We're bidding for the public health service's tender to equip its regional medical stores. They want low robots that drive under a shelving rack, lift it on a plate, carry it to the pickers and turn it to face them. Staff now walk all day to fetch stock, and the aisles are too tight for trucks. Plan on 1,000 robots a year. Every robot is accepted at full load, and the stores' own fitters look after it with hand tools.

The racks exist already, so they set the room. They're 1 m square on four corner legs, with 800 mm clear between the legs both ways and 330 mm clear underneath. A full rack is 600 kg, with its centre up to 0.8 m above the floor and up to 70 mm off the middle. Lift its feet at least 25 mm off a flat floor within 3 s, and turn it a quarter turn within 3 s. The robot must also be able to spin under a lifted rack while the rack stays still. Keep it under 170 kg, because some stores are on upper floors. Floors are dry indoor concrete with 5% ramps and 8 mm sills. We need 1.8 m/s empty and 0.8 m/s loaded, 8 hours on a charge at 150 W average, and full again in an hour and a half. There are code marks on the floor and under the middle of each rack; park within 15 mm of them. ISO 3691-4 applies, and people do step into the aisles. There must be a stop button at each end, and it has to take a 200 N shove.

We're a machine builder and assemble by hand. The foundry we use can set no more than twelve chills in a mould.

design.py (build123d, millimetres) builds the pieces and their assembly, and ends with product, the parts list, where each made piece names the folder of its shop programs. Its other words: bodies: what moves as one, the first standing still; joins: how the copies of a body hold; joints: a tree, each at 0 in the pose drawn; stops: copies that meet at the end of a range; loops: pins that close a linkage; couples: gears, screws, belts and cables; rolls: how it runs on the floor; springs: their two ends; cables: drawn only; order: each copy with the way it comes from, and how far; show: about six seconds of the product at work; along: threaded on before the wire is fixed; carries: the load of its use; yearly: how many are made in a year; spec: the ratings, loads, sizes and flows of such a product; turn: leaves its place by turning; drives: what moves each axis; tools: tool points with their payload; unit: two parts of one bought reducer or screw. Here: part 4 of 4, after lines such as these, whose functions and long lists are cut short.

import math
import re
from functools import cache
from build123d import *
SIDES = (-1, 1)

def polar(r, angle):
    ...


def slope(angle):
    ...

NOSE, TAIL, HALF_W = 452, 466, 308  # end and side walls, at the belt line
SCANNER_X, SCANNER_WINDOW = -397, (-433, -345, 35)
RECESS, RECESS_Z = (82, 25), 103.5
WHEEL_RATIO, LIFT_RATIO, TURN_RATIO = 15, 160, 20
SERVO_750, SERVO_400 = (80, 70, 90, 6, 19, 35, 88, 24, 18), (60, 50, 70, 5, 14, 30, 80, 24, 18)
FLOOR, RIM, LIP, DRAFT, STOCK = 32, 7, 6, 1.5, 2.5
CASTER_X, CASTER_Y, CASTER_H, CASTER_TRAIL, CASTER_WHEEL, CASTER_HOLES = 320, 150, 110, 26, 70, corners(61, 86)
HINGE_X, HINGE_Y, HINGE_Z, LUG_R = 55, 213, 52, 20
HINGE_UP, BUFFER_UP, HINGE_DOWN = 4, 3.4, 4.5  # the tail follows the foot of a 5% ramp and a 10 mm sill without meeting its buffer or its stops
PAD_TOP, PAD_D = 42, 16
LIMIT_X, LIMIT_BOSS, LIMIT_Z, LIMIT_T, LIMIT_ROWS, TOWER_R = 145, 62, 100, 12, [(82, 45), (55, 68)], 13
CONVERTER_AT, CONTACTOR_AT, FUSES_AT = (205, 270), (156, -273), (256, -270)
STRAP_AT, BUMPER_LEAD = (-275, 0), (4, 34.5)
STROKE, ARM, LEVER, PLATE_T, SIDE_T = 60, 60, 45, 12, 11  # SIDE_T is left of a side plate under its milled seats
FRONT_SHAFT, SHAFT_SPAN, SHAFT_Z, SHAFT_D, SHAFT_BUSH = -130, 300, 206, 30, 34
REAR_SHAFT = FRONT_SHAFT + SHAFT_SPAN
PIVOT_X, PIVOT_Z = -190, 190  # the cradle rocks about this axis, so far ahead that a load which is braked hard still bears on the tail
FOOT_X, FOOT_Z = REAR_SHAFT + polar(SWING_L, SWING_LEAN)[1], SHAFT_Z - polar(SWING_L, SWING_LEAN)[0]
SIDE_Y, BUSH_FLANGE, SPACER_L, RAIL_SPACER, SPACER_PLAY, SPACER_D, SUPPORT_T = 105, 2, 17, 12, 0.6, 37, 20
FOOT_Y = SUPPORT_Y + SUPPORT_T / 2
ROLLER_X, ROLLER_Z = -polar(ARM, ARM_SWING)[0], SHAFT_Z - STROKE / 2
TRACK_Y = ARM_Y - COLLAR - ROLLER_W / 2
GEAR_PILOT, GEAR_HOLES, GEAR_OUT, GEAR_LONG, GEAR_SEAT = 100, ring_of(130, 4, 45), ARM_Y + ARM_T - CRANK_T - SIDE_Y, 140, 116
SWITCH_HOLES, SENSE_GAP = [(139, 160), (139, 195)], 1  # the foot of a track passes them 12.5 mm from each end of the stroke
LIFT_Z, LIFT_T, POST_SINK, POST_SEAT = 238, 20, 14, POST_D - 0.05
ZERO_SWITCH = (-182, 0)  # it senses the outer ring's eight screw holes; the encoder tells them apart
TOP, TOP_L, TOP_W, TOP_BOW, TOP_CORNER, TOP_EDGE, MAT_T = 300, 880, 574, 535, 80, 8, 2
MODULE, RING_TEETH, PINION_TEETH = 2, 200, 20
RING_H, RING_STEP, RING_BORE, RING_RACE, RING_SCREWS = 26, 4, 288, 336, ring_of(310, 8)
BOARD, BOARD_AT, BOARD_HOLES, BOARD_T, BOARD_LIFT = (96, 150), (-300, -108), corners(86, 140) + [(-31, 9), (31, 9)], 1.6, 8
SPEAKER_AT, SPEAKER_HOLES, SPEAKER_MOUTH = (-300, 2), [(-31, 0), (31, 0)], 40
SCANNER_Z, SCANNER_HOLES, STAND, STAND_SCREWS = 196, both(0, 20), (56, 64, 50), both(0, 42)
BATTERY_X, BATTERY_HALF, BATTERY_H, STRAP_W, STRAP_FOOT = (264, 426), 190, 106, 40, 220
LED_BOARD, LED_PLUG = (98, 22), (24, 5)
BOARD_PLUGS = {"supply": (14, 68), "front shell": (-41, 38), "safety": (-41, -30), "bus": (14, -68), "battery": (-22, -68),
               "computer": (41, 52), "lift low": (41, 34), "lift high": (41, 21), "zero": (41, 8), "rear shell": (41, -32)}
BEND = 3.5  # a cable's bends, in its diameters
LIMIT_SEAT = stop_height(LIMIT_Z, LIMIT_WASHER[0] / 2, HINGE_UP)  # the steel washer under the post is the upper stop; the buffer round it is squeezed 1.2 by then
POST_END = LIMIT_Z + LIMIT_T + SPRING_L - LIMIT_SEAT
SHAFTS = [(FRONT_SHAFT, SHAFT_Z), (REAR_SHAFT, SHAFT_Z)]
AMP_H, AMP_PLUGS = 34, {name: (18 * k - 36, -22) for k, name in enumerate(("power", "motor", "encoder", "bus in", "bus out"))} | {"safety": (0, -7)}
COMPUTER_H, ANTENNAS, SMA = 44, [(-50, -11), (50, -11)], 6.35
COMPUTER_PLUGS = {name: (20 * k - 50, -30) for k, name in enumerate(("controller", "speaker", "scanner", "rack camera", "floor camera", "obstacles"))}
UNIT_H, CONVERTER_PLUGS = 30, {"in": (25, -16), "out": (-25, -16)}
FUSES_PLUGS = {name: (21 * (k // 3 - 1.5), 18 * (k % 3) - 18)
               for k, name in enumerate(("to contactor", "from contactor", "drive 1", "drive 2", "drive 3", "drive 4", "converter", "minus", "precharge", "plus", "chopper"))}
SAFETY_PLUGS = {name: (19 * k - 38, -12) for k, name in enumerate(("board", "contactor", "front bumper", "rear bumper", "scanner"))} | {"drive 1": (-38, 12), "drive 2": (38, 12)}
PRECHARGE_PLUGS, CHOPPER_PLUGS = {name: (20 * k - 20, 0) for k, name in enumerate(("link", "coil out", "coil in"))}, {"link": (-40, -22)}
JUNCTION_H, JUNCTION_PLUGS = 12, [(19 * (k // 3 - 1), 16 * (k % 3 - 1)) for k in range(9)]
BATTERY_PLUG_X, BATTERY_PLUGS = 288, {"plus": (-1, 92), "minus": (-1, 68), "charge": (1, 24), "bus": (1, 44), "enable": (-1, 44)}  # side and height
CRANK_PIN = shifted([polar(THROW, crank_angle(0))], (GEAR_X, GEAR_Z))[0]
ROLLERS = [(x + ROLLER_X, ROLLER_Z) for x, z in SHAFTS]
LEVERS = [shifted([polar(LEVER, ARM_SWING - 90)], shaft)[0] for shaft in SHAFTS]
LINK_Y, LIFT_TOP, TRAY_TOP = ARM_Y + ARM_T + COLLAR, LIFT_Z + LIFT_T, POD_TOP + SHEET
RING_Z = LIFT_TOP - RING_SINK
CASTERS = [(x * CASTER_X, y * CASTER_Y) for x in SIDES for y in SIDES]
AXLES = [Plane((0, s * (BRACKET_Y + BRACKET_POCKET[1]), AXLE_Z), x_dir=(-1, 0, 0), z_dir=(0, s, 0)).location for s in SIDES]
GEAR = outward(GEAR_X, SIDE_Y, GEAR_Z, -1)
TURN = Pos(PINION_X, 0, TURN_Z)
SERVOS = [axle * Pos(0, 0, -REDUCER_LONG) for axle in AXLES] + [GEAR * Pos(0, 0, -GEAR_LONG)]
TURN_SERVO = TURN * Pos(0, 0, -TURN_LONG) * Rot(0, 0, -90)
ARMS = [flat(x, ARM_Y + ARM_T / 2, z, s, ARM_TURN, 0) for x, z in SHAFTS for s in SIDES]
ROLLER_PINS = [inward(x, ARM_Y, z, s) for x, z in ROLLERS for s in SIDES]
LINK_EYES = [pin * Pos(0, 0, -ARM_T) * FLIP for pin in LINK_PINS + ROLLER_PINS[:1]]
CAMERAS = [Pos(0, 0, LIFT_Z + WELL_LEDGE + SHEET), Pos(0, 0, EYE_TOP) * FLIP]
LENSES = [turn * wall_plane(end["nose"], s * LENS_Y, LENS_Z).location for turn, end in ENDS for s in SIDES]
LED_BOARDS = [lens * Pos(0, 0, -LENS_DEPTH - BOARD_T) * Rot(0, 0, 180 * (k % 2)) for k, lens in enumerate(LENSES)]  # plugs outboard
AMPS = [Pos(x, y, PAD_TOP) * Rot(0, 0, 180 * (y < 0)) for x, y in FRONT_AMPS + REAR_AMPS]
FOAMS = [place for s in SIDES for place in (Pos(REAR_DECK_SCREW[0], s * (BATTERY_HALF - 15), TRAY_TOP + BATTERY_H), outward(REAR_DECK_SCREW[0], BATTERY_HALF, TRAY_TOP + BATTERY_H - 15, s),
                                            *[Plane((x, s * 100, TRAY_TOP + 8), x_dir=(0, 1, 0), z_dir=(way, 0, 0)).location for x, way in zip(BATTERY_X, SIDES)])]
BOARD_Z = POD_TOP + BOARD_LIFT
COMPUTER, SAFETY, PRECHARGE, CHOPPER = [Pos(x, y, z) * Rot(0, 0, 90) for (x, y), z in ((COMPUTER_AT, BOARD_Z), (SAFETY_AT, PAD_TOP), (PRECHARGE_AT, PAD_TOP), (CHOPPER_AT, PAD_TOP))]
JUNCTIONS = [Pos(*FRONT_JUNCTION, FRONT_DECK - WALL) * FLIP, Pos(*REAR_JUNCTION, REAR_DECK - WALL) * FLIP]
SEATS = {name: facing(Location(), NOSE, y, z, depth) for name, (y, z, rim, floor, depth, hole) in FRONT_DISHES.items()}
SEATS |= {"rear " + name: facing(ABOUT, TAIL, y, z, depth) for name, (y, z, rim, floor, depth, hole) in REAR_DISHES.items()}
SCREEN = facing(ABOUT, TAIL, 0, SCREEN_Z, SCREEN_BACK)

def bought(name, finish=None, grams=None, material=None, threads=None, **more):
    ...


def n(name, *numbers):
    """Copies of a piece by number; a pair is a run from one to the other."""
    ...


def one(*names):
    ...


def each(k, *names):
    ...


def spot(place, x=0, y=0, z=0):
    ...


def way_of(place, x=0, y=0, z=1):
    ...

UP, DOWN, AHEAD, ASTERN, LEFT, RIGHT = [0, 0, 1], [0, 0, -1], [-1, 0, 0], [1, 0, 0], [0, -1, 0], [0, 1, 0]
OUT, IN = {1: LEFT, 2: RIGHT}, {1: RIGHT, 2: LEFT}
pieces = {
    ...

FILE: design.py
    **{name: bought(size) for size, names in {
        "ISO4762 M3x6": ["Board screw"], "ISO4762 M3x8": ["Sensor screw"], "ISO4762 M4x8": ["Stand screw"], "ISO4762 M4x10": ["Charge block screw"],
        "ISO4762 M5x16": ["Turn reducer screw"], "ISO4762 M5x20": ["Reducer screw", "Turn servo screw"], "ISO4762 M6x20": ["Servo screw", "Hub screw"], "ISO4762 M6x45": ["Guide screw"],
        "ISO4762 M6x25": ["Track screw"], "ISO4762 M8x16": ["Stop screw", "Caster screw"], "ISO4762 M10x30": ["Limiter screw"], "ISO10642 M6x20": ["Post screw"],
        "ISO4762 M8x25": ["Lift reducer screw"], "ISO4762 M8x30": ["Bulkhead screw", "Crank screw"], "ISO4762 M10x35": ["Support screw"], "ISO4762 M8x35": ["Ring screw"], "ISO4762 M10x45": ["Bracket screw"],
        "ISO7380 M3x8": ["Computer screw"], "ISO7380 M4x8": ["Guard screw", "Saddle screw"], "ISO7380 M4x10": ["Camera plate screw"], "ISO7380 M4x12": ["Unit screw"],
        "ISO7380 M5x12": ["Tray screw", "Earthing screw"], "ISO10642 M8x30": ["Tie bar screw"],
        "ISO4026 M4x6": ["Pinion set screw"], "ISO4026 M5x8": ["Arm set screw"], "ISO4026 M6x12": ["Pivot set screw"], "ISO2338 6x20": ["Dowel"], "ISO7089 M14": ["Rod washer"],
        "TAPPING 2.9x9.5": ["LED screw", "Panel screw", "Screen screw"], "CLINCH M4": ["Stand nut"], "STANDOFF M3x8": ["Tray standoff"],
    }.items() for name in names},
}

CORNER_NAMES = ("front left", "front right", "rear left", "rear right")
SERVO_CASE = ("Servo stator", "Servo brake", "Servo encoder")
bodies = {
    "main": one("Main frame"),
    "rear": one("Rear frame", "Limiter post", "Limiter buffer", "Converter", "Contactor", "Fuse block", "Precharge module", "Brake chopper", "Battery tray", "Battery",
                "Battery strap", "Charge block", "Rear cover", "Rear panel", "Rear left side panel", "Rear right side panel", "Main switch", "Screen", "Service socket", "Socket nut")
    + n("Limiter washer", 1, 2) + n("Pivot bush", 1, 2) + n("Pivot pin", 3, 4) + n("Pivot set screw", 3, 4) + n("Limiter screw", 5) + each(4, "Button", "Button nut") + n("Caster plate", 3, 4) + n("Caster screw", (9, 16))
    + n("Servo drive", 3, 4) + n("Unit screw", (7, 20)) + n("Charge contact", 1, 2) + n("Charge block screw", 1, 2) + n("Short standoff", 5, 6) + n("Long standoff", (1, 4))
    + n("Cover washer", (5, 8)) + n("Cover screw", (5, 8)) + n("Panel screw", (5, 8)) + n("Battery pad", (1, 8)) + n("Light bar lens", 3, 4) + n("LED board", 3, 4) + n("LED screw", (5, 8))
    + each(2, "Bumper", "Stop switch", "Stop mushroom", "Stop collar", "Shell junction") + n("Switch nut", 2, 3) + n("Screen screw", (1, 4)),
    **{f"{side} wheel": each(k, "Wheel hub", "Tyre", "Wheel cap", "Wheel reducer output") + n("Hub screw", (6 * k - 5, 6 * k)) + n("Wheel cap screw", (8 * k - 7, 8 * k)) for k, side in ((1, "left"), (2, "right"))},
    **{f"{side} rotor": each(k, "Servo rotor", "Wheel reducer sun") for k, side in ((1, "left"), (2, "right"))},
    **{f"{name} fork": n("Caster fork", k + 1) for k, name in enumerate(CORNER_NAMES)},
    **{f"{name} caster": n("Caster wheels", k + 1) for k, name in enumerate(CORNER_NAMES)},
    "cradle": one("Left side plate", "Right side plate", "Bulkhead", "Tie bar", "Lift reducer") + n("Bulkhead screw", (1, 6)) + n("Dowel", 13, 14) + n("Tie bar screw", (1, 4)) + n("Shaft bush", (1, 4))
    + n("Rail", 1, 2) + n("Rail bush", (1, 4)) + n("Cradle bush", 1, 2) + n("Guide", 1, 2) + n("Floating guide", 1, 2) + each(12, "Cable saddle", "Saddle screw")
    + n("Guide screw", (1, 16)) + n("Lift reducer screw", (1, 4)) + each(3, *SERVO_CASE) + n("Servo screw", (9, 12)) + n("Lift switch", 1, 2),
    **{f"{side} swing link": n("Swing link", k) + n("Pivot bush", k + 2) + n("Shaft bush", k + 4) for k, side in ((1, "left"), (2, "right"))},
    "front arms": one("Front cross shaft", "Drive pin", "Roller pin") + n("Rod washer", 6) + n("Clip", 1, 2, 5, 6, 10)
    + [c for k in (1, 2) for c in each(k, "Spacer", "Rail spacer", "Lift arm", "Key", "Arm set screw", "Link pin", "Rod washer", "Track roller")],
    "rear arms": one("Cross shaft") + n("Roller pin", 2, 3) + n("Clip", 3, 4, 7, 8)
    + [c for k in (3, 4) for c in each(k, "Spacer", "Rail spacer", "Lift arm", "Key", "Arm set screw", "Link pin", "Rod washer", "Track roller")],

    **{f"{side} tie": n("Tie link", k) + n("Link bush", k, k + 2) for k, side in ((1, "left"), (2, "right"))},
    "crank": one("Crank", "Lift reducer output", "Crank dowel", "Crank diamond pin") + n("Crank screw", (1, 5)) + each(5, "Link pin", "Rod washer") + n("Clip", 9),
    "rod": one("Connecting rod") + n("Rod bearing", 1, 2),
    "lift rotor": n("Servo rotor", 3) + one("Lift reducer sun"),
    "lift": one("Lift frame", "Slewing inner ring", "Turn reducer", "Turn stator", "Turn brake", "Turn encoder", "Pinion guard", "Zero switch", "Well liner", "Well floor", "Camera", "Ring light")
    + n("Track screw", (1, 8)) + n("Ring screw", (1, 8)) + n("Stop pad", (1, 8)) + n("Guard screw", 1, 2) + n("Dowel", (9, 12))
    + [c for k in (1, 2, 3, 4) for c in each(k, "Guide post", "Stop washer", "Stop screw", "Track", "Post screw", "Turn reducer screw", "Turn servo screw", "Well screw", "Camera nut", "Camera screw")],
    "plate": one("Top plate", "Mat", "Rating plate", "Slewing outer ring") + n("Plate screw", (1, 8)),
    "pinion": one("Pinion", "Pinion set screw", "Turn reducer output"),
    "turn rotor": one("Turn rotor", "Turn reducer sun"),
}


def joined(how, pieces, hosts):
    return [[piece, host, how] for piece, host in zip(pieces, hosts if len(hosts) > 1 else hosts * len(pieces))]


joins = [
    *joined("press", n("Pivot bush", (1, 4)), one("Rear frame") * 2 + n("Swing link", 1, 2)),
    *joined("press", n("Shaft bush", (1, 6)), one("Left side plate") * 2 + one("Right side plate") * 2 + n("Swing link", 1, 2)),
    *joined("press", n("Rail bush", (1, 4)) + n("Cradle bush", 1, 2), n("Rail", 1, 1, 2, 2, 1, 2)),
    *joined("press", n("Cradle pin", 1, 2), n("Lift support", 1, 2)),
    *joined("press", n("Link bush", (1, 4)) + n("Rod bearing", 1, 2), n("Tie link", 1, 2, 1, 2) + one("Connecting rod") * 2),
    *joined("press", one("Crank dowel", "Crank diamond pin"), one("Crank")),
    *joined("press", n("Dowel", 13, 14), one("Left side plate")),
    *joined("press", one("Drive pin") + n("Roller pin", (1, 3)) + n("Link pin", (1, 5)), n("Lift arm", (1, 4), (1, 4)) + one("Crank")),
    *joined("press", n("Dowel", (1, 8)), one("Main frame")),
    *joined("press", n("Dowel", (9, 12)) + n("Guide post", (1, 4)), one("Lift frame")),
    *joined("glue", one("Limiter buffer"), one("Rear frame")),
    *joined("glue", n("Shell junction", 1, 2), one("Front cover", "Rear cover")),
    *joined("press", n("Stop pad", (1, 8)), n("Guide post", (1, 4), (1, 4))),
    *joined("glue", one("Well liner"), one("Lift frame")),  # retaining compound
    *joined("glue", n("Battery pad", (1, 8)), one("Battery")),
    *joined("press", n("Camera nut", (1, 8)), one("Well floor") * 4 + one("Floor camera plate") * 4),
    *joined("press", n("Tray standoff", (1, 12)) + n("Stand nut", 1, 2), one("Electronics tray")),
    *joined("overmould", n("Tyre", 1, 2), n("Wheel hub", 1, 2)),
    *joined("glue", one("Mat", "Rating plate"), one("Top plate")),
    *joined("glue", n("Bumper", 1, 2), one("Main frame", "Rear frame")),
    *joined("glue", one("Front left side panel", "Front right side panel", "Rear left side panel", "Rear right side panel"), one("Front cover") * 2 + one("Rear cover") * 2),
    *joined("glue", n("Light bar lens", (1, 4)), one("Front panel") * 2 + one("Rear panel") * 2),
    *joined("press", n("Charge contact", 1, 2), one("Charge block")),  # their maker moulds them in
]


def hinge(name, base, moves, at, axis=RIGHT, **more):
    return {"name": name, "type": "hinge", "on": base, "moves": moves, "at": list(at), "axis": axis, **more}


joints = [
    *[hinge(f"{side} wheel", "main", f"{side} wheel", spot(axle), LEFT) for side, axle in zip(("left", "right"), AXLES)],
    *[hinge(f"{side} motor", "main", f"{side} rotor", spot(axle), LEFT) for side, axle in zip(("left", "right"), AXLES)],
    hinge("chassis hinge", "main", "rear", (HINGE_X, 0, HINGE_Z), LEFT, range=[-HINGE_DOWN, HINGE_UP]),
    *[hinge(f"{name} swivel", "main" if x < 0 else "rear", f"{name} fork", (x, y, CASTER_H), UP) for name, (x, y) in zip(CORNER_NAMES, CASTERS)],
    *[hinge(f"{name} caster", f"{name} fork", f"{name} caster", (x + CASTER_TRAIL, y, CASTER_WHEEL / 2), LEFT) for name, (x, y) in zip(CORNER_NAMES, CASTERS)],
    # The cradle, swing links, arms, ties and rod have no range of their own: their loops bound them
    hinge("cradle pivot", "main", "cradle", (PIVOT_X, 0, PIVOT_Z)),
    *[hinge(f"{side} swing", "rear", f"{side} swing link", (FOOT_X, s * FOOT_Y, FOOT_Z)) for side, s in zip(("left", "right"), SIDES)],
    {"name": "lift", "type": "slide", "on": "cradle", "moves": "lift", "at": [0, 0, LIFT_Z], "axis": UP, "range": [0, STROKE]},
    *[hinge(f"{end} arms", "cradle", f"{end} arms", (x, 0, z)) for end, (x, z) in zip(("front", "rear"), SHAFTS)],
    *[hinge(f"{side} tie", "front arms", f"{side} tie", (LEVERS[0][0], s * (LINK_Y + PLATE_T / 2), LEVERS[0][1])) for side, s in zip(("left", "right"), SIDES)],
    hinge("lift crank", "cradle", "crank", spot(GEAR, z=GEAR_OUT)),
    hinge("rod", "crank", "rod", (CRANK_PIN[0], -LINK_Y - PLATE_T / 2, CRANK_PIN[1])),
    hinge("lift motor", "cradle", "lift rotor", spot(SERVOS[2])),
    hinge("turn", "lift", "plate", (0, 0, RING_Z + RING_H / 2), UP),
    hinge("pinion", "lift", "pinion", spot(TURN), UP),
    hinge("turn motor", "lift", "turn rotor", spot(TURN_SERVO), UP),
]

loops = [
    *[{"between": [f"{side} swing link", "rear arms"], "at": [REAR_SHAFT, s * FOOT_Y, SHAFT_Z], "axis": RIGHT} for side, s in zip(("left", "right"), SIDES)],
    *[{"between": [f"{side} tie", "rear arms"], "at": [LEVERS[1][0], s * (LINK_Y + PLATE_T / 2), LEVERS[1][1]], "axis": RIGHT} for side, s in zip(("left", "right"), SIDES)],
    {"between": ["rod", "front arms"], "at": [ROLLERS[0][0], -LINK_Y - PLATE_T / 2, ROLLER_Z], "axis": RIGHT},
    *[{"between": ["lift", f"{end} arms"], "type": "slot", "along": ASTERN, "at": [x, -TRACK_Y, z], "axis": RIGHT} for end, (x, z) in zip(("front", "rear"), ROLLERS)],
]


def put(names, way=None, travel=30, **more):
    return {"put": names, **({"from": way, "travel": travel} if way else {}), **more}


def group(name, *steps):
    return {"group": name, "steps": list(steps)}


def casters(first):
    return [step for k in (first, first + 1) for step in (put(each(k, "Caster plate", "Caster fork", "Caster wheels"), DOWN, 120), put(n("Caster screw", (4 * k - 3, 4 * k)), DOWN, 120))]


def camera(k, plate, way):
    back = [-v for v in way]
    return group(f"camera {k}", put(one(plate)), put(n("Camera nut", (4 * k - 3, 4 * k)), back), put(each(k, "Camera", "Ring light"), way, 60), put(n("Camera screw", (4 * k - 3, 4 * k)), way))


def servo(k, way):
    return [put(each(k, *SERVO_CASE, "Servo rotor"), way, 50), put(n("Servo screw", (4 * k - 3, 4 * k)), way, 140)]


def saddles(way, *numbers):
    return [put(n("Cable saddle", *numbers), way), put(n("Saddle screw", *numbers), way)]


def drive(k):
    return group(f"drive {k}", put(n("Drive bracket", k)), *saddles(IN[k], 2 * k + 6, 2 * k + 7), put(each(k, "Wheel reducer", "Wheel reducer output", "Wheel reducer sun"), IN[k], 60),
                 put(n("Reducer screw", (8 * k - 7, 8 * k)), IN[k], 80), *servo(k, IN[k]))


def side_group(k, plate, *more):
    return group(f"side {k}", put(one(plate)), put(n("Shaft bush", 2 * k - 1, 2 * k), OUT[k]), *more)


def clip(k, place):
    return put(n("Clip", k), way_of(place, -1, 0, 0), 25)


def arm(k):
    """It slides onto its shaft, and its roller into the track that already hangs under the lift frame."""
    side = 2 - k % 2
    return [group(f"arm {k}", put(n("Lift arm", k)), put(one("Drive pin") if k == 1 else n("Roller pin", k - 1), IN[side], 50), put(n("Link pin", k), IN[side], 50),
                  put(n("Track roller", k), IN[side]), clip(k, ROLLER_PINS[k - 1])),
            put([f"@arm {k}"], OUT[side], 110), put(n("Arm set screw", k), way_of(ARMS[k - 1], 1, 0, 0)), put(n("Rail spacer", k), OUT[side], 60), put(n("Rod washer", k), OUT[side])]


def lamp(k):
    back = way_of(LENSES[k - 1], z=-1)
    return [put(n("Light bar lens", k), ASTERN if k < 3 else AHEAD), put(n("LED board", k), back), put(n("LED screw", 2 * k - 1, 2 * k), back)]


def shell(k, end, out, back, *fittings):
    return group(f"{end} shell", group(f"{end} face", put(one(f"{end} panel")), *lamp(2 * k - 1), *lamp(2 * k), put(each(k, "Stop switch", "Stop mushroom", "Stop collar"), out, 70), put(n("Switch nut", k), back, 40), *fittings),
                 put(one(f"{end} cover")), put(n("Shell junction", k), DOWN, 180), put([f"@{end} face"], DOWN, 180), put(n("Panel screw", (4 * k - 3, 4 * k)), back), put(one(f"{end} left side panel"), LEFT), put(one(f"{end} right side panel"), RIGHT))


# Every screw that goes into metal, and every standoff and set screw, gets medium thread locker; it has no word among the joins
order = [
    put(one("Main frame")), *casters(1), put(one("Earthing strap"), DOWN), put(one("Earthing screw"), DOWN), put(n("Dowel", (1, 8)), UP), *saddles(UP, (1, 7)),
    group("rear frame", put(one("Rear frame")), put(n("Pivot bush", 1), LEFT), put(n("Pivot bush", 2), RIGHT), *casters(3)),
    put(["@rear frame"], ASTERN, 90), put(n("Pivot pin", 1), RIGHT, 60), put(n("Pivot pin", 2), LEFT, 60), put(n("Pivot set screw", 1, 2), UP),
    camera(2, "Floor camera plate", DOWN), put(["@camera 2"], UP, 90), put(n("Camera plate screw", (1, 4)), UP),
    put(one("Limiter buffer"), UP), put(n("Limiter washer", 2), UP), put(one("Limiter plate"), UP), put(n("Limiter screw", (1, 4)), UP, 40), put(one("Limiter post"), UP, 60), put(one("Limiter spring"), UP, 80),
    put(one("Limiter washer"), UP), put(n("Limiter screw", 5), UP, 40),
    drive(1), drive(2), put(["@drive 1"], UP, 120), put(["@drive 2"], UP, 120), put(n("Bracket screw", (1, 4)), UP, 120),
    put(n("Servo drive", (1, 4)) + one("Safety controller", "Precharge module", "Brake chopper"), UP, 120), put(n("Unit screw", (1, 10), (17, 20)), UP, 60),
    # The lift is built whole on a bench. Its guides hang on their posts when they are screwed to the side plates, so they line themselves up
    group("lift", put(one("Lift frame")), put(n("Guide post", (1, 4)) + n("Dowel", (9, 12)), DOWN), put(n("Post screw", (1, 4)), UP), put(n("Track", (1, 4)), DOWN), put(n("Track screw", (1, 8)), UP, 40),
          put(n("Stop pad", (1, 4)), DOWN, 130), put(n("Guide", 1, 2) + n("Floating guide", 1, 2), DOWN, 130), put(n("Stop pad", (5, 8)), DOWN), put(n("Stop washer", (1, 4)), DOWN), put(n("Stop screw", (1, 4)), DOWN),
          put(one("Turn reducer", "Turn reducer output", "Turn reducer sun"), DOWN, 50), put(n("Turn reducer screw", (1, 4)), UP),
          put(one("Turn stator", "Turn rotor", "Turn brake", "Turn encoder"), DOWN, 50), put(n("Turn servo screw", (1, 4)), DOWN, 140), put(one("Pinion"), UP, 40), put(one("Pinion set screw"), ASTERN), put(one("Zero switch"), DOWN),
          put(one("Pinion guard"), ASTERN, 60), put(n("Guard screw", 1, 2), ASTERN),
          camera(1, "Well floor", UP), put(["@camera 1"], UP, 70), put(n("Well screw", (1, 4)), UP), put(one("Well liner"), UP)),
    group("cradle",
          side_group(1, "Left side plate", put(n("Dowel", 13, 14), RIGHT), put(one("Lift reducer", "Lift reducer output", "Lift reducer sun"), RIGHT, 60), put(n("Lift reducer screw", (1, 4)), LEFT), *servo(3, RIGHT),
                     group("crank", put(one("Crank")), put(one("Crank dowel", "Crank diamond pin"), RIGHT), put(n("Link pin", 5), RIGHT, 50)), put(["@crank"], LEFT), put(n("Crank screw", (1, 5)), LEFT, 50)),
          side_group(2, "Right side plate", put(n("Lift switch", 1, 2), LEFT), *saddles(LEFT, 12)),
          put(["@side 1"]), put(one("Bulkhead", "Tie bar"), RIGHT), put(n("Bulkhead screw", (1, 4)) + n("Tie bar screw", 1, 2), LEFT),
          put(["@side 2"], RIGHT, 80), put(n("Bulkhead screw", 5, 6) + n("Tie bar screw", 3, 4), RIGHT),
          put(one("Front cross shaft", "Cross shaft"), RIGHT, 350), *[put(n("Spacer", k, k + 2), OUT[k], 110) for k in (1, 2)], put(n("Key", (1, 4)), way_of(ARMS[0], 1, 0, 0)),
          put(["@lift"], UP, 200), *[put(n("Guide screw", (8 * k - 7, 8 * k)), OUT[k], 50) for k in (1, 2)],
          *arm(1), *arm(2), *arm(3), *arm(4), put(n("Rod washer", 5, 6), LEFT),
          group("rod", put(one("Connecting rod")), put(n("Rod bearing", 1, 2), LEFT)), put(["@rod"], LEFT),
          *[step for k in (1, 2) for step in (group(f"tie {k}", put(n("Tie link", k)), put(n("Link bush", k, k + 2), OUT[k])), put([f"@tie {k}"], OUT[k]))],
          *[clip(k + 5, place) for k, place in enumerate(LINK_EYES)],
          *[step for k in (1, 2) for step in (group(f"rail {k}", put(n("Rail", k)), put(n("Rail bush", 2 * k - 1, 2 * k) + n("Cradle bush", k), LEFT)), put([f"@rail {k}"], OUT[k], 50),
                                              group(f"support {k}", put(n("Lift support", k)), put(n("Cradle pin", k), IN[k])), put([f"@support {k}"], OUT[k]),
                                              group(f"swing {k}", put(n("Swing link", k)), put(n("Pivot bush", k + 2), OUT[k]), put(n("Shaft bush", k + 4), IN[k])), put([f"@swing {k}"], OUT[k]))]),
    put(["@cradle"], UP, 200), put(n("Support screw", (1, 4)), UP, 100), put(n("Pivot pin", 3), LEFT, 55), put(n("Pivot pin", 4), RIGHT, 55), put(n("Pivot set screw", 3, 4), UP),
    put(one("Converter", "Contactor", "Fuse block"), UP, 120), put(n("Unit screw", (11, 16)), UP, 60),
    put(one("Slewing inner ring", "Slewing outer ring"), UP, 50), put(n("Ring screw", (1, 8)), UP, 50),
    group("scanner", put(one("Scanner stand")), put(one("Scanner"), UP), put(n("Sensor screw", 1, 2), DOWN)),
    group("tray", put(one("Electronics tray")), put(n("Tray standoff", (1, 12)) + n("Stand nut", 1, 2), DOWN), put(one("Obstacle sensor"), DOWN), put(n("Sensor screw", 3, 4), UP), put(["@scanner"], UP), put(n("Stand screw", 1, 2), UP)),
    put(["@tray"], UP, 120), put(n("Tray screw", 1, 2), UP), put(one("Controller board", "Computer", "Speaker"), UP), put(n("Board screw", (1, 6)) + n("Computer screw", (1, 6)), UP, 50), put(n("Antenna", 1, 2), UP),
    group("battery tray", put(one("Battery tray")), put(one("Charge block") + n("Charge contact", 1, 2), DOWN), put(n("Charge block screw", 1, 2), UP)),
    group("battery", put(one("Battery")), *[put(n("Battery pad", k + 1), way_of(place)) for k, place in enumerate(FOAMS)]),
    put(["@battery tray"], UP, 120), put(["@battery"], UP, 180), put(one("Battery strap"), UP, 120), put(n("Short standoff", (1, 6)) + n("Long standoff", 1, 2), UP), put(n("Long standoff", 3, 4), UP),
    put(n("Bumper", 1), AHEAD, 320), put(n("Bumper", 2), ASTERN, 320),
    shell(1, "Front", AHEAD, ASTERN, put(n("Button", (1, 3)) + n("Corner sensor", 1, 2), AHEAD, 70), put(n("Button nut", (1, 3)) + n("Corner sensor nut", 1, 2), ASTERN, 40)),
    shell(2, "Rear", ASTERN, AHEAD, put(one("Main switch", "Service socket") + n("Button", 4), ASTERN, 80), put(n("Switch nut", 3) + n("Button nut", 4) + one("Socket nut"), AHEAD, 40),
          put(one("Screen"), AHEAD), put(n("Screen screw", (1, 4)), AHEAD)),
    *[step for k in (1, 2) for step in (group(f"wheel {k}", put(n("Wheel hub", k)), put(n("Tyre", k), in_place="poured")), put([f"@wheel {k}"], OUT[k], 70), put(n("Hub screw", (6 * k - 5, 6 * k)), OUT[k], 50),
                                        put(n("Wheel cap", k), OUT[k]), put(n("Wheel cap screw", (8 * k - 7, 8 * k)), OUT[k]))],
    # The covers come off with the wheels on: over the frame's lip, away from the seam, and up. Each has one plug, on a loom that is long enough to be plugged with the shell held clear
    put(["@Front shell"], path=[[0, 0, LIP + 2], [-20, 0, 0], [0, 0, 250]]), put(["@Rear shell"], path=[[0, 0, LIP + 2], [30, 0, 0], [0, 0, 250]]), put(n("Cover washer", (1, 8)), UP), put(n("Cover screw", (1, 8)), UP),
    put(one("Top plate"), UP), put(one("Mat"), UP), put(one("Rating plate"), UP), put(n("Plate screw", (1, 8)), UP, 40),
]


def terminal(body, place, x=0, y=0, z=0):
    return body, *spot(place, x, y, z)


def cable(d, finish, start, *course):
    """From terminal to terminal. "z90 xy" runs to z = 90, then straight to the far terminal's x and y, with bends of 3.5 diameters;
    (body, x, y, z) is the tie on the next link, which the cable reaches in a free loop."""
    *course, end = course
    runs = [(start[0], [Vector(start[1:])])]
    for leg in course:
        if isinstance(leg, tuple):
            runs.append((leg[0], [Vector(leg[1:])]))
            continue
        for move in leg.split():
            point = list(runs[-1][1][-1])
            for letter, value in re.findall("([xyz])([-.0-9]*)", move):
                point["xyz".index(letter)] = float(value or end["_xyz".index(letter)])
            runs[-1][1].append(Vector(point))
    through = []
    for body, points in runs:
        ways = [(b - a).normalized() for a, b in zip(points, points[1:])]
        marks = [(points[0], ways[0])]
        for corner, before, after in zip(points[1:], ways, ways[1:]):
            half = before.get_angle(after) / 2
            leg, rise = BEND * d * slope(half), BEND * d * (1 / polar(1, half)[0] - 1)
            marks += [(corner - before * leg, before), (corner + (after - before).normalized() * rise, (before + after).normalized()), (corner + after * leg, after)]
        through += [[body, [round(v, 2) for v in point], [round(v, 3) for v in way]] for point, way in marks + [(points[-1], ways[-1])]]
    return {"d": d, "finish": finish, "through": through}


DRIVE = {k + 1: {name: terminal("main" if k < 2 else "rear", amp, *at, AMP_H + 8) for name, at in AMP_PLUGS.items()} for k, amp in enumerate(AMPS)}
MOTOR, ENCODER = {}, {}
for k, body, place, size in zip((1, 2, 4, 3), ("main", "main", "cradle", "lift"), SERVOS + [TURN_SERVO], [SERVO_750] * 3 + [SERVO_400]):
    MOTOR[k] = terminal(body, place, size[0] / 2 + 14, 0, 17 - size[6])
    ENCODER[k] = terminal(body, place, size[0] / 2 + 8, 0, -size[6] - size[7] - size[8] / 2)
FUSES = {name: terminal("rear", Pos(*FUSES_AT, PAD_TOP), *at, UNIT_H + 8) for name, at in FUSES_PLUGS.items()}
CONVERTER = {name: terminal("rear", Pos(*CONVERTER_AT, PAD_TOP), *at, UNIT_H + 8) for name, at in CONVERTER_PLUGS.items()}
CONTACTOR = {name: terminal("rear", Pos(*CONTACTOR_AT, PAD_TOP), *at) for name, at in {"in": (0, -11, 62), "out": (0, 11, 62), "coil": (-14, 0, 58)}.items()}
STOP_UNIT, PRECHARGER, RESISTOR = [{name: terminal(body, place, *at, UNIT_H + 8) for name, at in plugs.items()}
                              for body, place, plugs in (("main", SAFETY, SAFETY_PLUGS), ("rear", PRECHARGE, PRECHARGE_PLUGS), ("rear", CHOPPER, CHOPPER_PLUGS))]
FRONT_SHELL, REAR_SHELL = [[terminal(body, place, *at, JUNCTION_H + 8) for at in JUNCTION_PLUGS] for body, place in zip(("main", "rear"), JUNCTIONS)]
BATTERY = {name: ("rear", BATTERY_PLUG_X, side * (BATTERY_HALF + 8), TRAY_TOP + z) for name, (side, z) in BATTERY_PLUGS.items()}
CONTROLLER = {name: terminal("main", Pos(*BOARD_AT, BOARD_Z), *at, BOARD_T + 1) for name, at in BOARD_PLUGS.items()}
PC = {name: terminal("main", COMPUTER, *at, COMPUTER_H + 8) for name, at in COMPUTER_PLUGS.items()}
LIGHT = {k + 1: terminal("main" if k < 2 else "rear", board, *LED_PLUG, -3) for k, board in enumerate(LED_BOARDS)}
PANEL = {name: terminal("rear" if "rear" in name else "main", seat, z=-28 if "eye" in name else -13 if "socket" in name else -30) for name, seat in SEATS.items()}
DEVICE = {**{name: ("main", SCANNER_X + 42, y, SCANNER_Z + 14) for name, y in (("scanner", 6), ("field", -6))}, "obstacles": ("main", 43 - NOSE, 20, RECESS_Z), "speaker": ("main", *SPEAKER_AT, BOARD_Z + 22),
          "rack camera": terminal("lift", CAMERAS[0], z=-48), "floor camera": terminal("main", CAMERAS[1], z=-48), "screen": terminal("rear", SCREEN, 62, 0, -9),
          "front bumper": ("main", -NOSE, 0, BUMPER_LEAD[1]), "rear bumper": ("rear", TAIL, 0, BUMPER_LEAD[1]), "dock": ("rear", TAIL - 42, 0, RECESS_Z), "zero": ("lift", *ZERO_SWITCH, LIFT_Z - 14),
          **{name: ("cradle", x, SIDE_Y - 16, z) for name, (x, z) in zip(("lift low", "lift high"), SWITCH_HOLES)}}
RED, BLUE, ORANGE, GREEN, GREY, VIOLET, YELLOW = [f"{colour} rubber" for colour in ("#b3201c", "#1f3f8f", "#e8741a", "#2f8a3c", "#6d7075", "#6b3fa0", "#d9b514")]

# Rail 51.2 V (58.4 V on charge): battery, 150 A peak, straight to the 100 A main fuse, on single cores of 16 mm2; the return goes to the fuse block's bar.
#   The pack gives it only while its enable loop is closed: by the main switch, in series with the power button or the board's hold relay. Pulling the pack's plugs isolates it.
# Rail 51.2 V switched: from the contactor to drives 1, 2 and 4 behind 40 A fuses on 2 x 4 mm2, and to drive 3 and the brake chopper behind 25 A on 2 x 2.5 mm2.
#   A wheel's drive takes 19 A at rated power and 56 A at peak, so both take 112 A. The precharge module fills the links through 22 ohm, and only then passes the coil's feed on.
#   The chopper holds the links at 60 V, 3 kW, when the pack is full or cut off; a loaded stop returns 0.9 kW.
# Charging: 20 A from the dock, through the pack's own switch, so the open contacts are dead. The dock is left out.
# Rail 24 V: converter, 6 A, behind a 5 A fuse, to the controller board, which feeds computer, sensors and lights, and on one branch the safety controller and the drives' logic and brakes (2.6 A).
# Rails 5 V and 3.3 V: on the controller board, 0.2 A, for its processor and CAN.
# Motors: drive 1 left wheel, 2 right wheel, 3 turntable, 4 lift. The orange cable carries the phases (2.5 mm2; the turntable's 1 mm2) and the 24 V brake, the green one the encoder.
# Bus: the violet cable of seven cores carries 24 V, return, CAN, both channels of safe torque off and quick stop through drives 1, 2, 4 and 3; CAN goes on to the battery.
# Speed: a yellow cable from each wheel's drive brings its encoder's two tracks to the safety controller, which also reads both lift switches.
# Stops, PL d: both mushrooms and both bumpers reach the safety controller on two channels each; no processor lies in that way.
#   A bumper opens safe torque off and the contactor at once, and the brakes fall in. A mushroom first has the motors brake at 1.5 m/s2, or at 1.2 with the lift off its low switch, and does so at standstill, 1.5 s later at most.
#   The safety controller feeds the contactor's coil and reads its mirror contact. After these stops it starts again only on Reset; Mode with Reset mutes the pressed bumper for 5 s, to creep off it.
# Fields: the scanner is not safety-rated. By speed, direction and lift the safety controller selects its field set, on four cores of the scanner's yellow cable:
#   1.9 m long up to 2 m/s, 0.7 m up to 1 m/s, 0.15 m up to 0.3 m/s, and one that leaves out the rack's legs for docking, lifting and turning on the spot.
#   Something in the field gives a quick stop. The contactor stays closed, standstill is watched, and the robot goes on by itself when the field has been clear for 2 s.
# Travel: 2 m/s with the lift down, 1 m/s with it off its low switch, 0.3 m/s astern; the ramps are 1.2 m/s2, and the wheels' torque toward the tail is held to 70 N m.
#   The safety controller watches these speeds and each braking ramp; if one is passed, it stops the robot as a bumper does.
#   If it is stopped against a sill under a rack, it backs off at 0.3 m/s for a fresh run.
# Brake release: the rear button reaches the safety controller alone, on a test pulse. Pressed at standstill with the torque off, it frees the wheels for 60 s and up to 0.3 m/s, through
#   the yellow cables of drives 1 and 2; a button that sticks is a fault. It works from the robot's 24 V or from the service socket. No release core reaches the lift's or the turntable's drive.
# Controller inputs: safe torque off, quick stop, three buttons, two corner sensors, two lift switches, the zero switch. Its outputs: the light bars, the buttons' lamps and the hold relay.
# Computer: scanner, obstacle sensor, both cameras and speaker, each fed through its own cable, and the screen through the rear loom. There is no fan.
# Shells: their leads end at their junction. The loom from there to the board lies in a free loop, so that the shell lifts 150 before it is unplugged.
# Saddles on the cross beam, the front pods, the drive brackets and the right side plate keep the cables out of the lift's linkage.
# Between them, and at both ends of each loop, the cables are tied into bundles; ties and loose plugs are not drawn
cables = [
    # Supply
    cable(9, RED, FUSES["to contactor"], "z140 xy z", CONTACTOR["in"]),
    cable(9, RED, CONTACTOR["out"], "z140 xy z", FUSES["from contactor"]),
    cable(9, BLUE, BATTERY["minus"], "y-220 xyz90 z", FUSES["minus"]),
    cable(9, RED, BATTERY["plus"], "y-220 xyz100 z", FUSES["plus"]),
    cable(9, RED, FUSES["drive 4"], "z107 y-180z125 x186 x110y-5 xy z", DRIVE[4]["power"]),
    cable(9, RED, FUSES["drive 1"], "z85", ("main", 60, -225, 175), "x35z165 x-55 xyz105 z", DRIVE[1]["power"]),
    cable(9, RED, FUSES["drive 2"], "z115 y-176z134 x182 y-100 x145", ("main", 75, 45, 130), "y70 y130z85 x60y228 z168 x-45 x-120y230z155 xy z", DRIVE[2]["power"]),
    cable(7, RED, FUSES["drive 3"], "z110 x260y-220 xy-120 y z", DRIVE[3]["power"]),
    cable(7, RED, FUSES["chopper"], "z115 x380y-210 x405y-170 xy z", RESISTOR["link"]),
    cable(7, RED, DEVICE["dock"], "x370 x240y85z120 y225z135 xz y", BATTERY["charge"]),
    cable(6, BLUE, CONVERTER["out"], "z100", ("main", 60, 215, 175), "x45y220z171 x-70 x-120y230 x-240 y200z165 y0 xyz150 z", CONTROLLER["supply"]),
    cable(5, RED, FUSES["converter"], "z138 x234y-135 z95 x293y75 x255 x237y155z120 xy z", CONVERTER["in"]),
    cable(5, RED, FUSES["precharge"], "z140 x250y-85 z100 xy z", PRECHARGER["link"]),
    cable(4, GREY, CONTROLLER["battery"], "z150 x-245y-235 x-165 x-125y-231z170 x45 x55z180", ("rear", 195, -240, 195), "x205z175 x265y-215z x y", BATTERY["enable"]),
    # Motors, brakes and encoders
    cable(10, ORANGE, DRIVE[1]["motor"], "z166 x-86y-265 y-225z102 y-165 x-97yz x", MOTOR[1]),
    cable(4, GREEN, DRIVE[1]["encoder"], "z100 x-155y-230 x-80y-240z90 y-90 x-55yz x", ENCODER[1]),
    cable(10, ORANGE, DRIVE[2]["motor"], "z150 x-85y255 y185z100 y170 x-97yz x", MOTOR[2]),
    cable(4, GREEN, DRIVE[2]["encoder"], "z100 x-155y255 x-83y220z90 y105 x-85yz x", ENCODER[2]),
    cable(8, ORANGE, MOTOR[3], "y-50", ("rear", 215, -180, 145), "x190y-215z135 x145y-130z115 xy z", DRIVE[3]["motor"]),
    cable(4, GREEN, ENCODER[3], "y-55 x238z100 y-72", ("rear", 200, -150, 130), "xz125 y z", DRIVE[3]["encoder"]),
    cable(10, ORANGE, MOTOR[4], "x-75 y94z177 x25", ("rear", 95, 90, 115), "x105z90 x180y130z82 x232 yz140 x z", DRIVE[4]["motor"]),
    cable(4, GREEN, ENCODER[4], "x-105 y105z135 y85 x-65 z175 x55 z160", ("rear", 135, 145, 110), "x160 xyz130 z", DRIVE[4]["encoder"]),
    # Bus
    cable(6, VIOLET, CONTROLLER["bus"], "z155 x-250y-225 xyz95 z", DRIVE[1]["bus in"]),
    cable(6, VIOLET, DRIVE[1]["bus out"], "z110 x-175y-265 x-89y-250z105 y-220z91 y205 y245z125 xyz105 z", DRIVE[2]["bus in"]),
    cable(6, VIOLET, DRIVE[2]["bus out"], "z100 x-55y215z165 x65 z95 y175", ("rear", 120, 115, 110), "x125 xy z", DRIVE[4]["bus in"]),
    cable(6, VIOLET, DRIVE[4]["bus out"], "z115 x270y25z85 x240y-60 xyz115 z", DRIVE[3]["bus in"]),
    cable(4, VIOLET, DRIVE[3]["bus out"], "z125 x105 y65 x260y215 xz y", BATTERY["bus"]),
    # Stop circuit
    cable(7, YELLOW, CONTROLLER["safety"], "z165 xy-100z155 yz95 z", STOP_UNIT["board"]),
    cable(5, YELLOW, STOP_UNIT["contactor"], "z105 x-205y66z45 x-140 x-5z147 x50", ("rear", 185, 65, 75), "z35 xz102 y z", PRECHARGER["coil in"]),
    cable(5, YELLOW, PRECHARGER["coil out"], "z x255y-65 z165 y xz130 z", CONTACTOR["coil"]),
    cable(3, YELLOW, DEVICE["front bumper"], "x-425 x-385z95 x z", STOP_UNIT["front bumper"]),
    cable(3, YELLOW, DEVICE["rear bumper"], "x450 x415y60z75 x113 y85z100 z105", ("main", -25, 35, 160), "x-235 z100 xy z", STOP_UNIT["rear bumper"]),
    cable(5, YELLOW, DEVICE["field"], "x-330 xy65z130 yz85 z", STOP_UNIT["scanner"]),
    cable(5, YELLOW, STOP_UNIT["drive 1"], "z110 x-365y-100z131 y-180 x-348y-205 xyz125 z", DRIVE[1]["safety"]),
    cable(5, YELLOW, STOP_UNIT["drive 2"], "z90 x-365y105z135 y185 x-325y230 xyz100 z", DRIVE[2]["safety"]),
    # Sensors and computer
    cable(4, GREY, DEVICE["rack camera"], "z155 x-25", ("cradle", -95, 35, 190), "y50 z160 x-136 x-180y108 x-190", ("main", -240, 150, 195), "z210 x z", PC["rack camera"]),
    cable(3, GREY, DEVICE["zero"], "z190 y-12", ("cradle", -165, -80, 220), "y-95 z165 x-200", ("main", -230, -65, 165), "y-50 x y z", CONTROLLER["zero"]),
    cable(5, GREY, CONTROLLER["computer"], "z160 xyz210 z", PC["controller"]),
    cable(4, GREY, DEVICE["scanner"], "x-335 y25z200 xy z", PC["scanner"]),
    cable(4, GREY, DEVICE["obstacles"], "x-400 x-355y75z125 z175 xyz200 z", PC["obstacles"]),
    cable(4, GREY, DEVICE["floor camera"], "z100 x-90y40z160 x-130 xyz200 z", PC["floor camera"]),
    cable(3, GREY, DEVICE["speaker"], "z165 xyz200 z", PC["speaker"]),
    cable(3, GREY, DEVICE["lift low"], "y70 x70y80z140 x65 x5z175 x-25 x-80y50z155 x-150", ("main", -235, -40, 145), "y x z", CONTROLLER["lift low"]),
    cable(3, GREY, DEVICE["lift high"], "y80 y65z155 x85 x40y80z180 x-30 x-100y30z165 x-125", ("main", -230, -75, 145), "y x z", CONTROLLER["lift high"]),
    # Looms and leads of the shells
    cable(8, GREY, FRONT_SHELL[7], "z168 y-175 x-283 y-10 x y z", CONTROLLER["front shell"]),
    cable(4, YELLOW, PANEL["stop"], "x-350 xyz185 z", FRONT_SHELL[8]),
    cable(3, GREY, PANEL["left eye"], "x-340 y-230z125 xyz180 z", FRONT_SHELL[5]),
    cable(4, GREY, PANEL["power"], "x-375 yz175 x z", FRONT_SHELL[2]),
    cable(4, GREY, PANEL["mode"], "x-365 y180 x-440y85z175 y x z", FRONT_SHELL[3]),
    cable(4, GREY, PANEL["reset"], "x-385 z175 x-430y90 y-35 xy z", FRONT_SHELL[0]),
    cable(3, GREY, PANEL["right eye"], "x-340 x-365y165z210 x-320y-15 xyz180 z", FRONT_SHELL[6]),
    cable(4, GREY, LIGHT[2], "x-375 z105 x-435y135 y-40z180 xy z", FRONT_SHELL[1]),
    cable(4, GREY, LIGHT[1], "x-375 z165 xy z", FRONT_SHELL[4]),
    cable(8, GREY, REAR_SHELL[0], "z185 x300 z125 x180 x105y165z85 y-45", ("main", 60, -216, 135), "z167 x-115 x-145y-235z190 x-225 xy z", CONTROLLER["rear shell"]),
    cable(4, YELLOW, PANEL["rear stop"], "x360 xyz205 z", REAR_SHELL[6]),
    cable(4, GREY, DEVICE["screen"], "y150 x425y195 xyz200 z", REAR_SHELL[8]),
    cable(3, GREY, PANEL["rear main"], "x355 z175 x435y-185 x430y190 xyz205 z", REAR_SHELL[5]),
    cable(4, RED, PANEL["rear socket"], "x415 x455y-25z60 x425y210z105 xyz205 z", REAR_SHELL[2]),
    cable(4, GREY, LIGHT[4], "x390 y-195z180 x430 y195 x280y x z", REAR_SHELL[1]),
    cable(4, GREY, LIGHT[3], "x390 y235z125 xyz195 z", REAR_SHELL[7]),
    cable(4, GREY, PANEL["rear release"], "x405 y205 xyz205 z", REAR_SHELL[4]),
]

product = {
    "name": "Under-ride warehouse robot with lifting turntable, 600 kg",
    "yearly": 1000,

    "pieces": pieces,
    "bodies": bodies,
    "joins": joins,
    "joints": joints,
    "loops": loops,
    # With 600 kg 0.9 m high and up to 100 ahead of the axle or behind it, all six wheels stay down at a stop of 1.2 m/s2. The limiter is sized for 6 kN all the same
    "stops": [{"joint": "chassis hinge", "at": HINGE_UP, "between": ["Limiter washer-2", "Limiter plate-1"]},
              {"joint": "chassis hinge", "at": -HINGE_DOWN, "between": one("Limiter post", "Limiter plate")},
              {"joint": "lift", "at": 0, "between": one("Stop pad", "Guide")},
              {"joint": "lift", "at": STROKE, "between": ["Stop pad-5", "Guide-1"]}],
    "couples": [*[{"follows": f"{side} motor", "drive": f"{side} wheel", "ratio": WHEEL_RATIO, "between": each(k, "Wheel reducer sun", "Wheel reducer output"), "unit": True} for k, side in ((1, "left"), (2, "right"))],
                {"follows": "lift motor", "drive": "lift crank", "ratio": LIFT_RATIO, "between": one("Lift reducer sun", "Lift reducer output"), "unit": True},
                {"follows": "pinion", "drive": "turn", "ratio": -RING_TEETH / PINION_TEETH, "between": one("Pinion", "Slewing outer ring")},
                {"follows": "turn motor", "drive": "pinion", "ratio": TURN_RATIO, "between": one("Turn reducer sun", "Turn reducer output"), "unit": True}],
    "springs": [{"copy": "Limiter spring-1", "from": ["main", [LIMIT_X, 0, LIMIT_Z + LIMIT_T]], "to": ["rear", [LIMIT_X, 0, LIMIT_SEAT + POST_END]]}],
    # Wheels: 2.39 N m x 15 x 0.92. Lift: the reducer's 260 N m on the crank's longest lever of 31.3 mm, x 0.9. Turn: 1.27 N m x 200 x 0.85.
    "drives": [*[{"joint": f"{side} wheel", "by": each(k, "Servo stator", "Servo rotor"), "rated": 33, "peak": 97, "speed": 1146, "brake": True} for k, side in ((1, "left"), (2, "right"))],
               {"joint": "lift", "by": each(3, "Servo stator", "Servo rotor"), "rated": 7400, "peak": 11000, "speed": 30, "brake": True},
               {"joint": "turn", "by": one("Turn stator", "Turn rotor"), "rated": 215, "peak": 380, "speed": 90, "brake": True}],
    "tools": [{"on": "Top plate-1", "at": [0, 0, TOP], "payload_kg": 600}],
    "rolls": {"along": AHEAD, "wheels": [["left wheel", "Tyre-1"], ["right wheel", "Tyre-2"], *[[f"{name} caster", f"Caster wheels-{k + 1}"] for k, name in enumerate(CORNER_NAMES)]]},
    "carries": [{"on": one("Mat"), "newtons": 5900}],
    "cables": cables,
    "order": order,
    "show": [{"move": {"roll": 500}, "seconds": 1.5}, {"light": True, "seconds": 0.3}, {"move": {"lift": STROKE}, "seconds": 2}, {"move": {"turn": 90}, "seconds": 1.3},
             {"move": {"roll": 0}, "seconds": 1.5}, {"move": {"turn": 0, "lift": 0}, "seconds": 2}],
    "spec": {"size": [950, 650, TOP], "grams": 149000, "volts": 51.2, "watts": 150, "run_hours": 8,
             "loads": [{"on": f"Stop mushroom-{k}", "newtons": 200, "way": way} for k, way in ((1, ASTERN), (2, AHEAD))]},
}
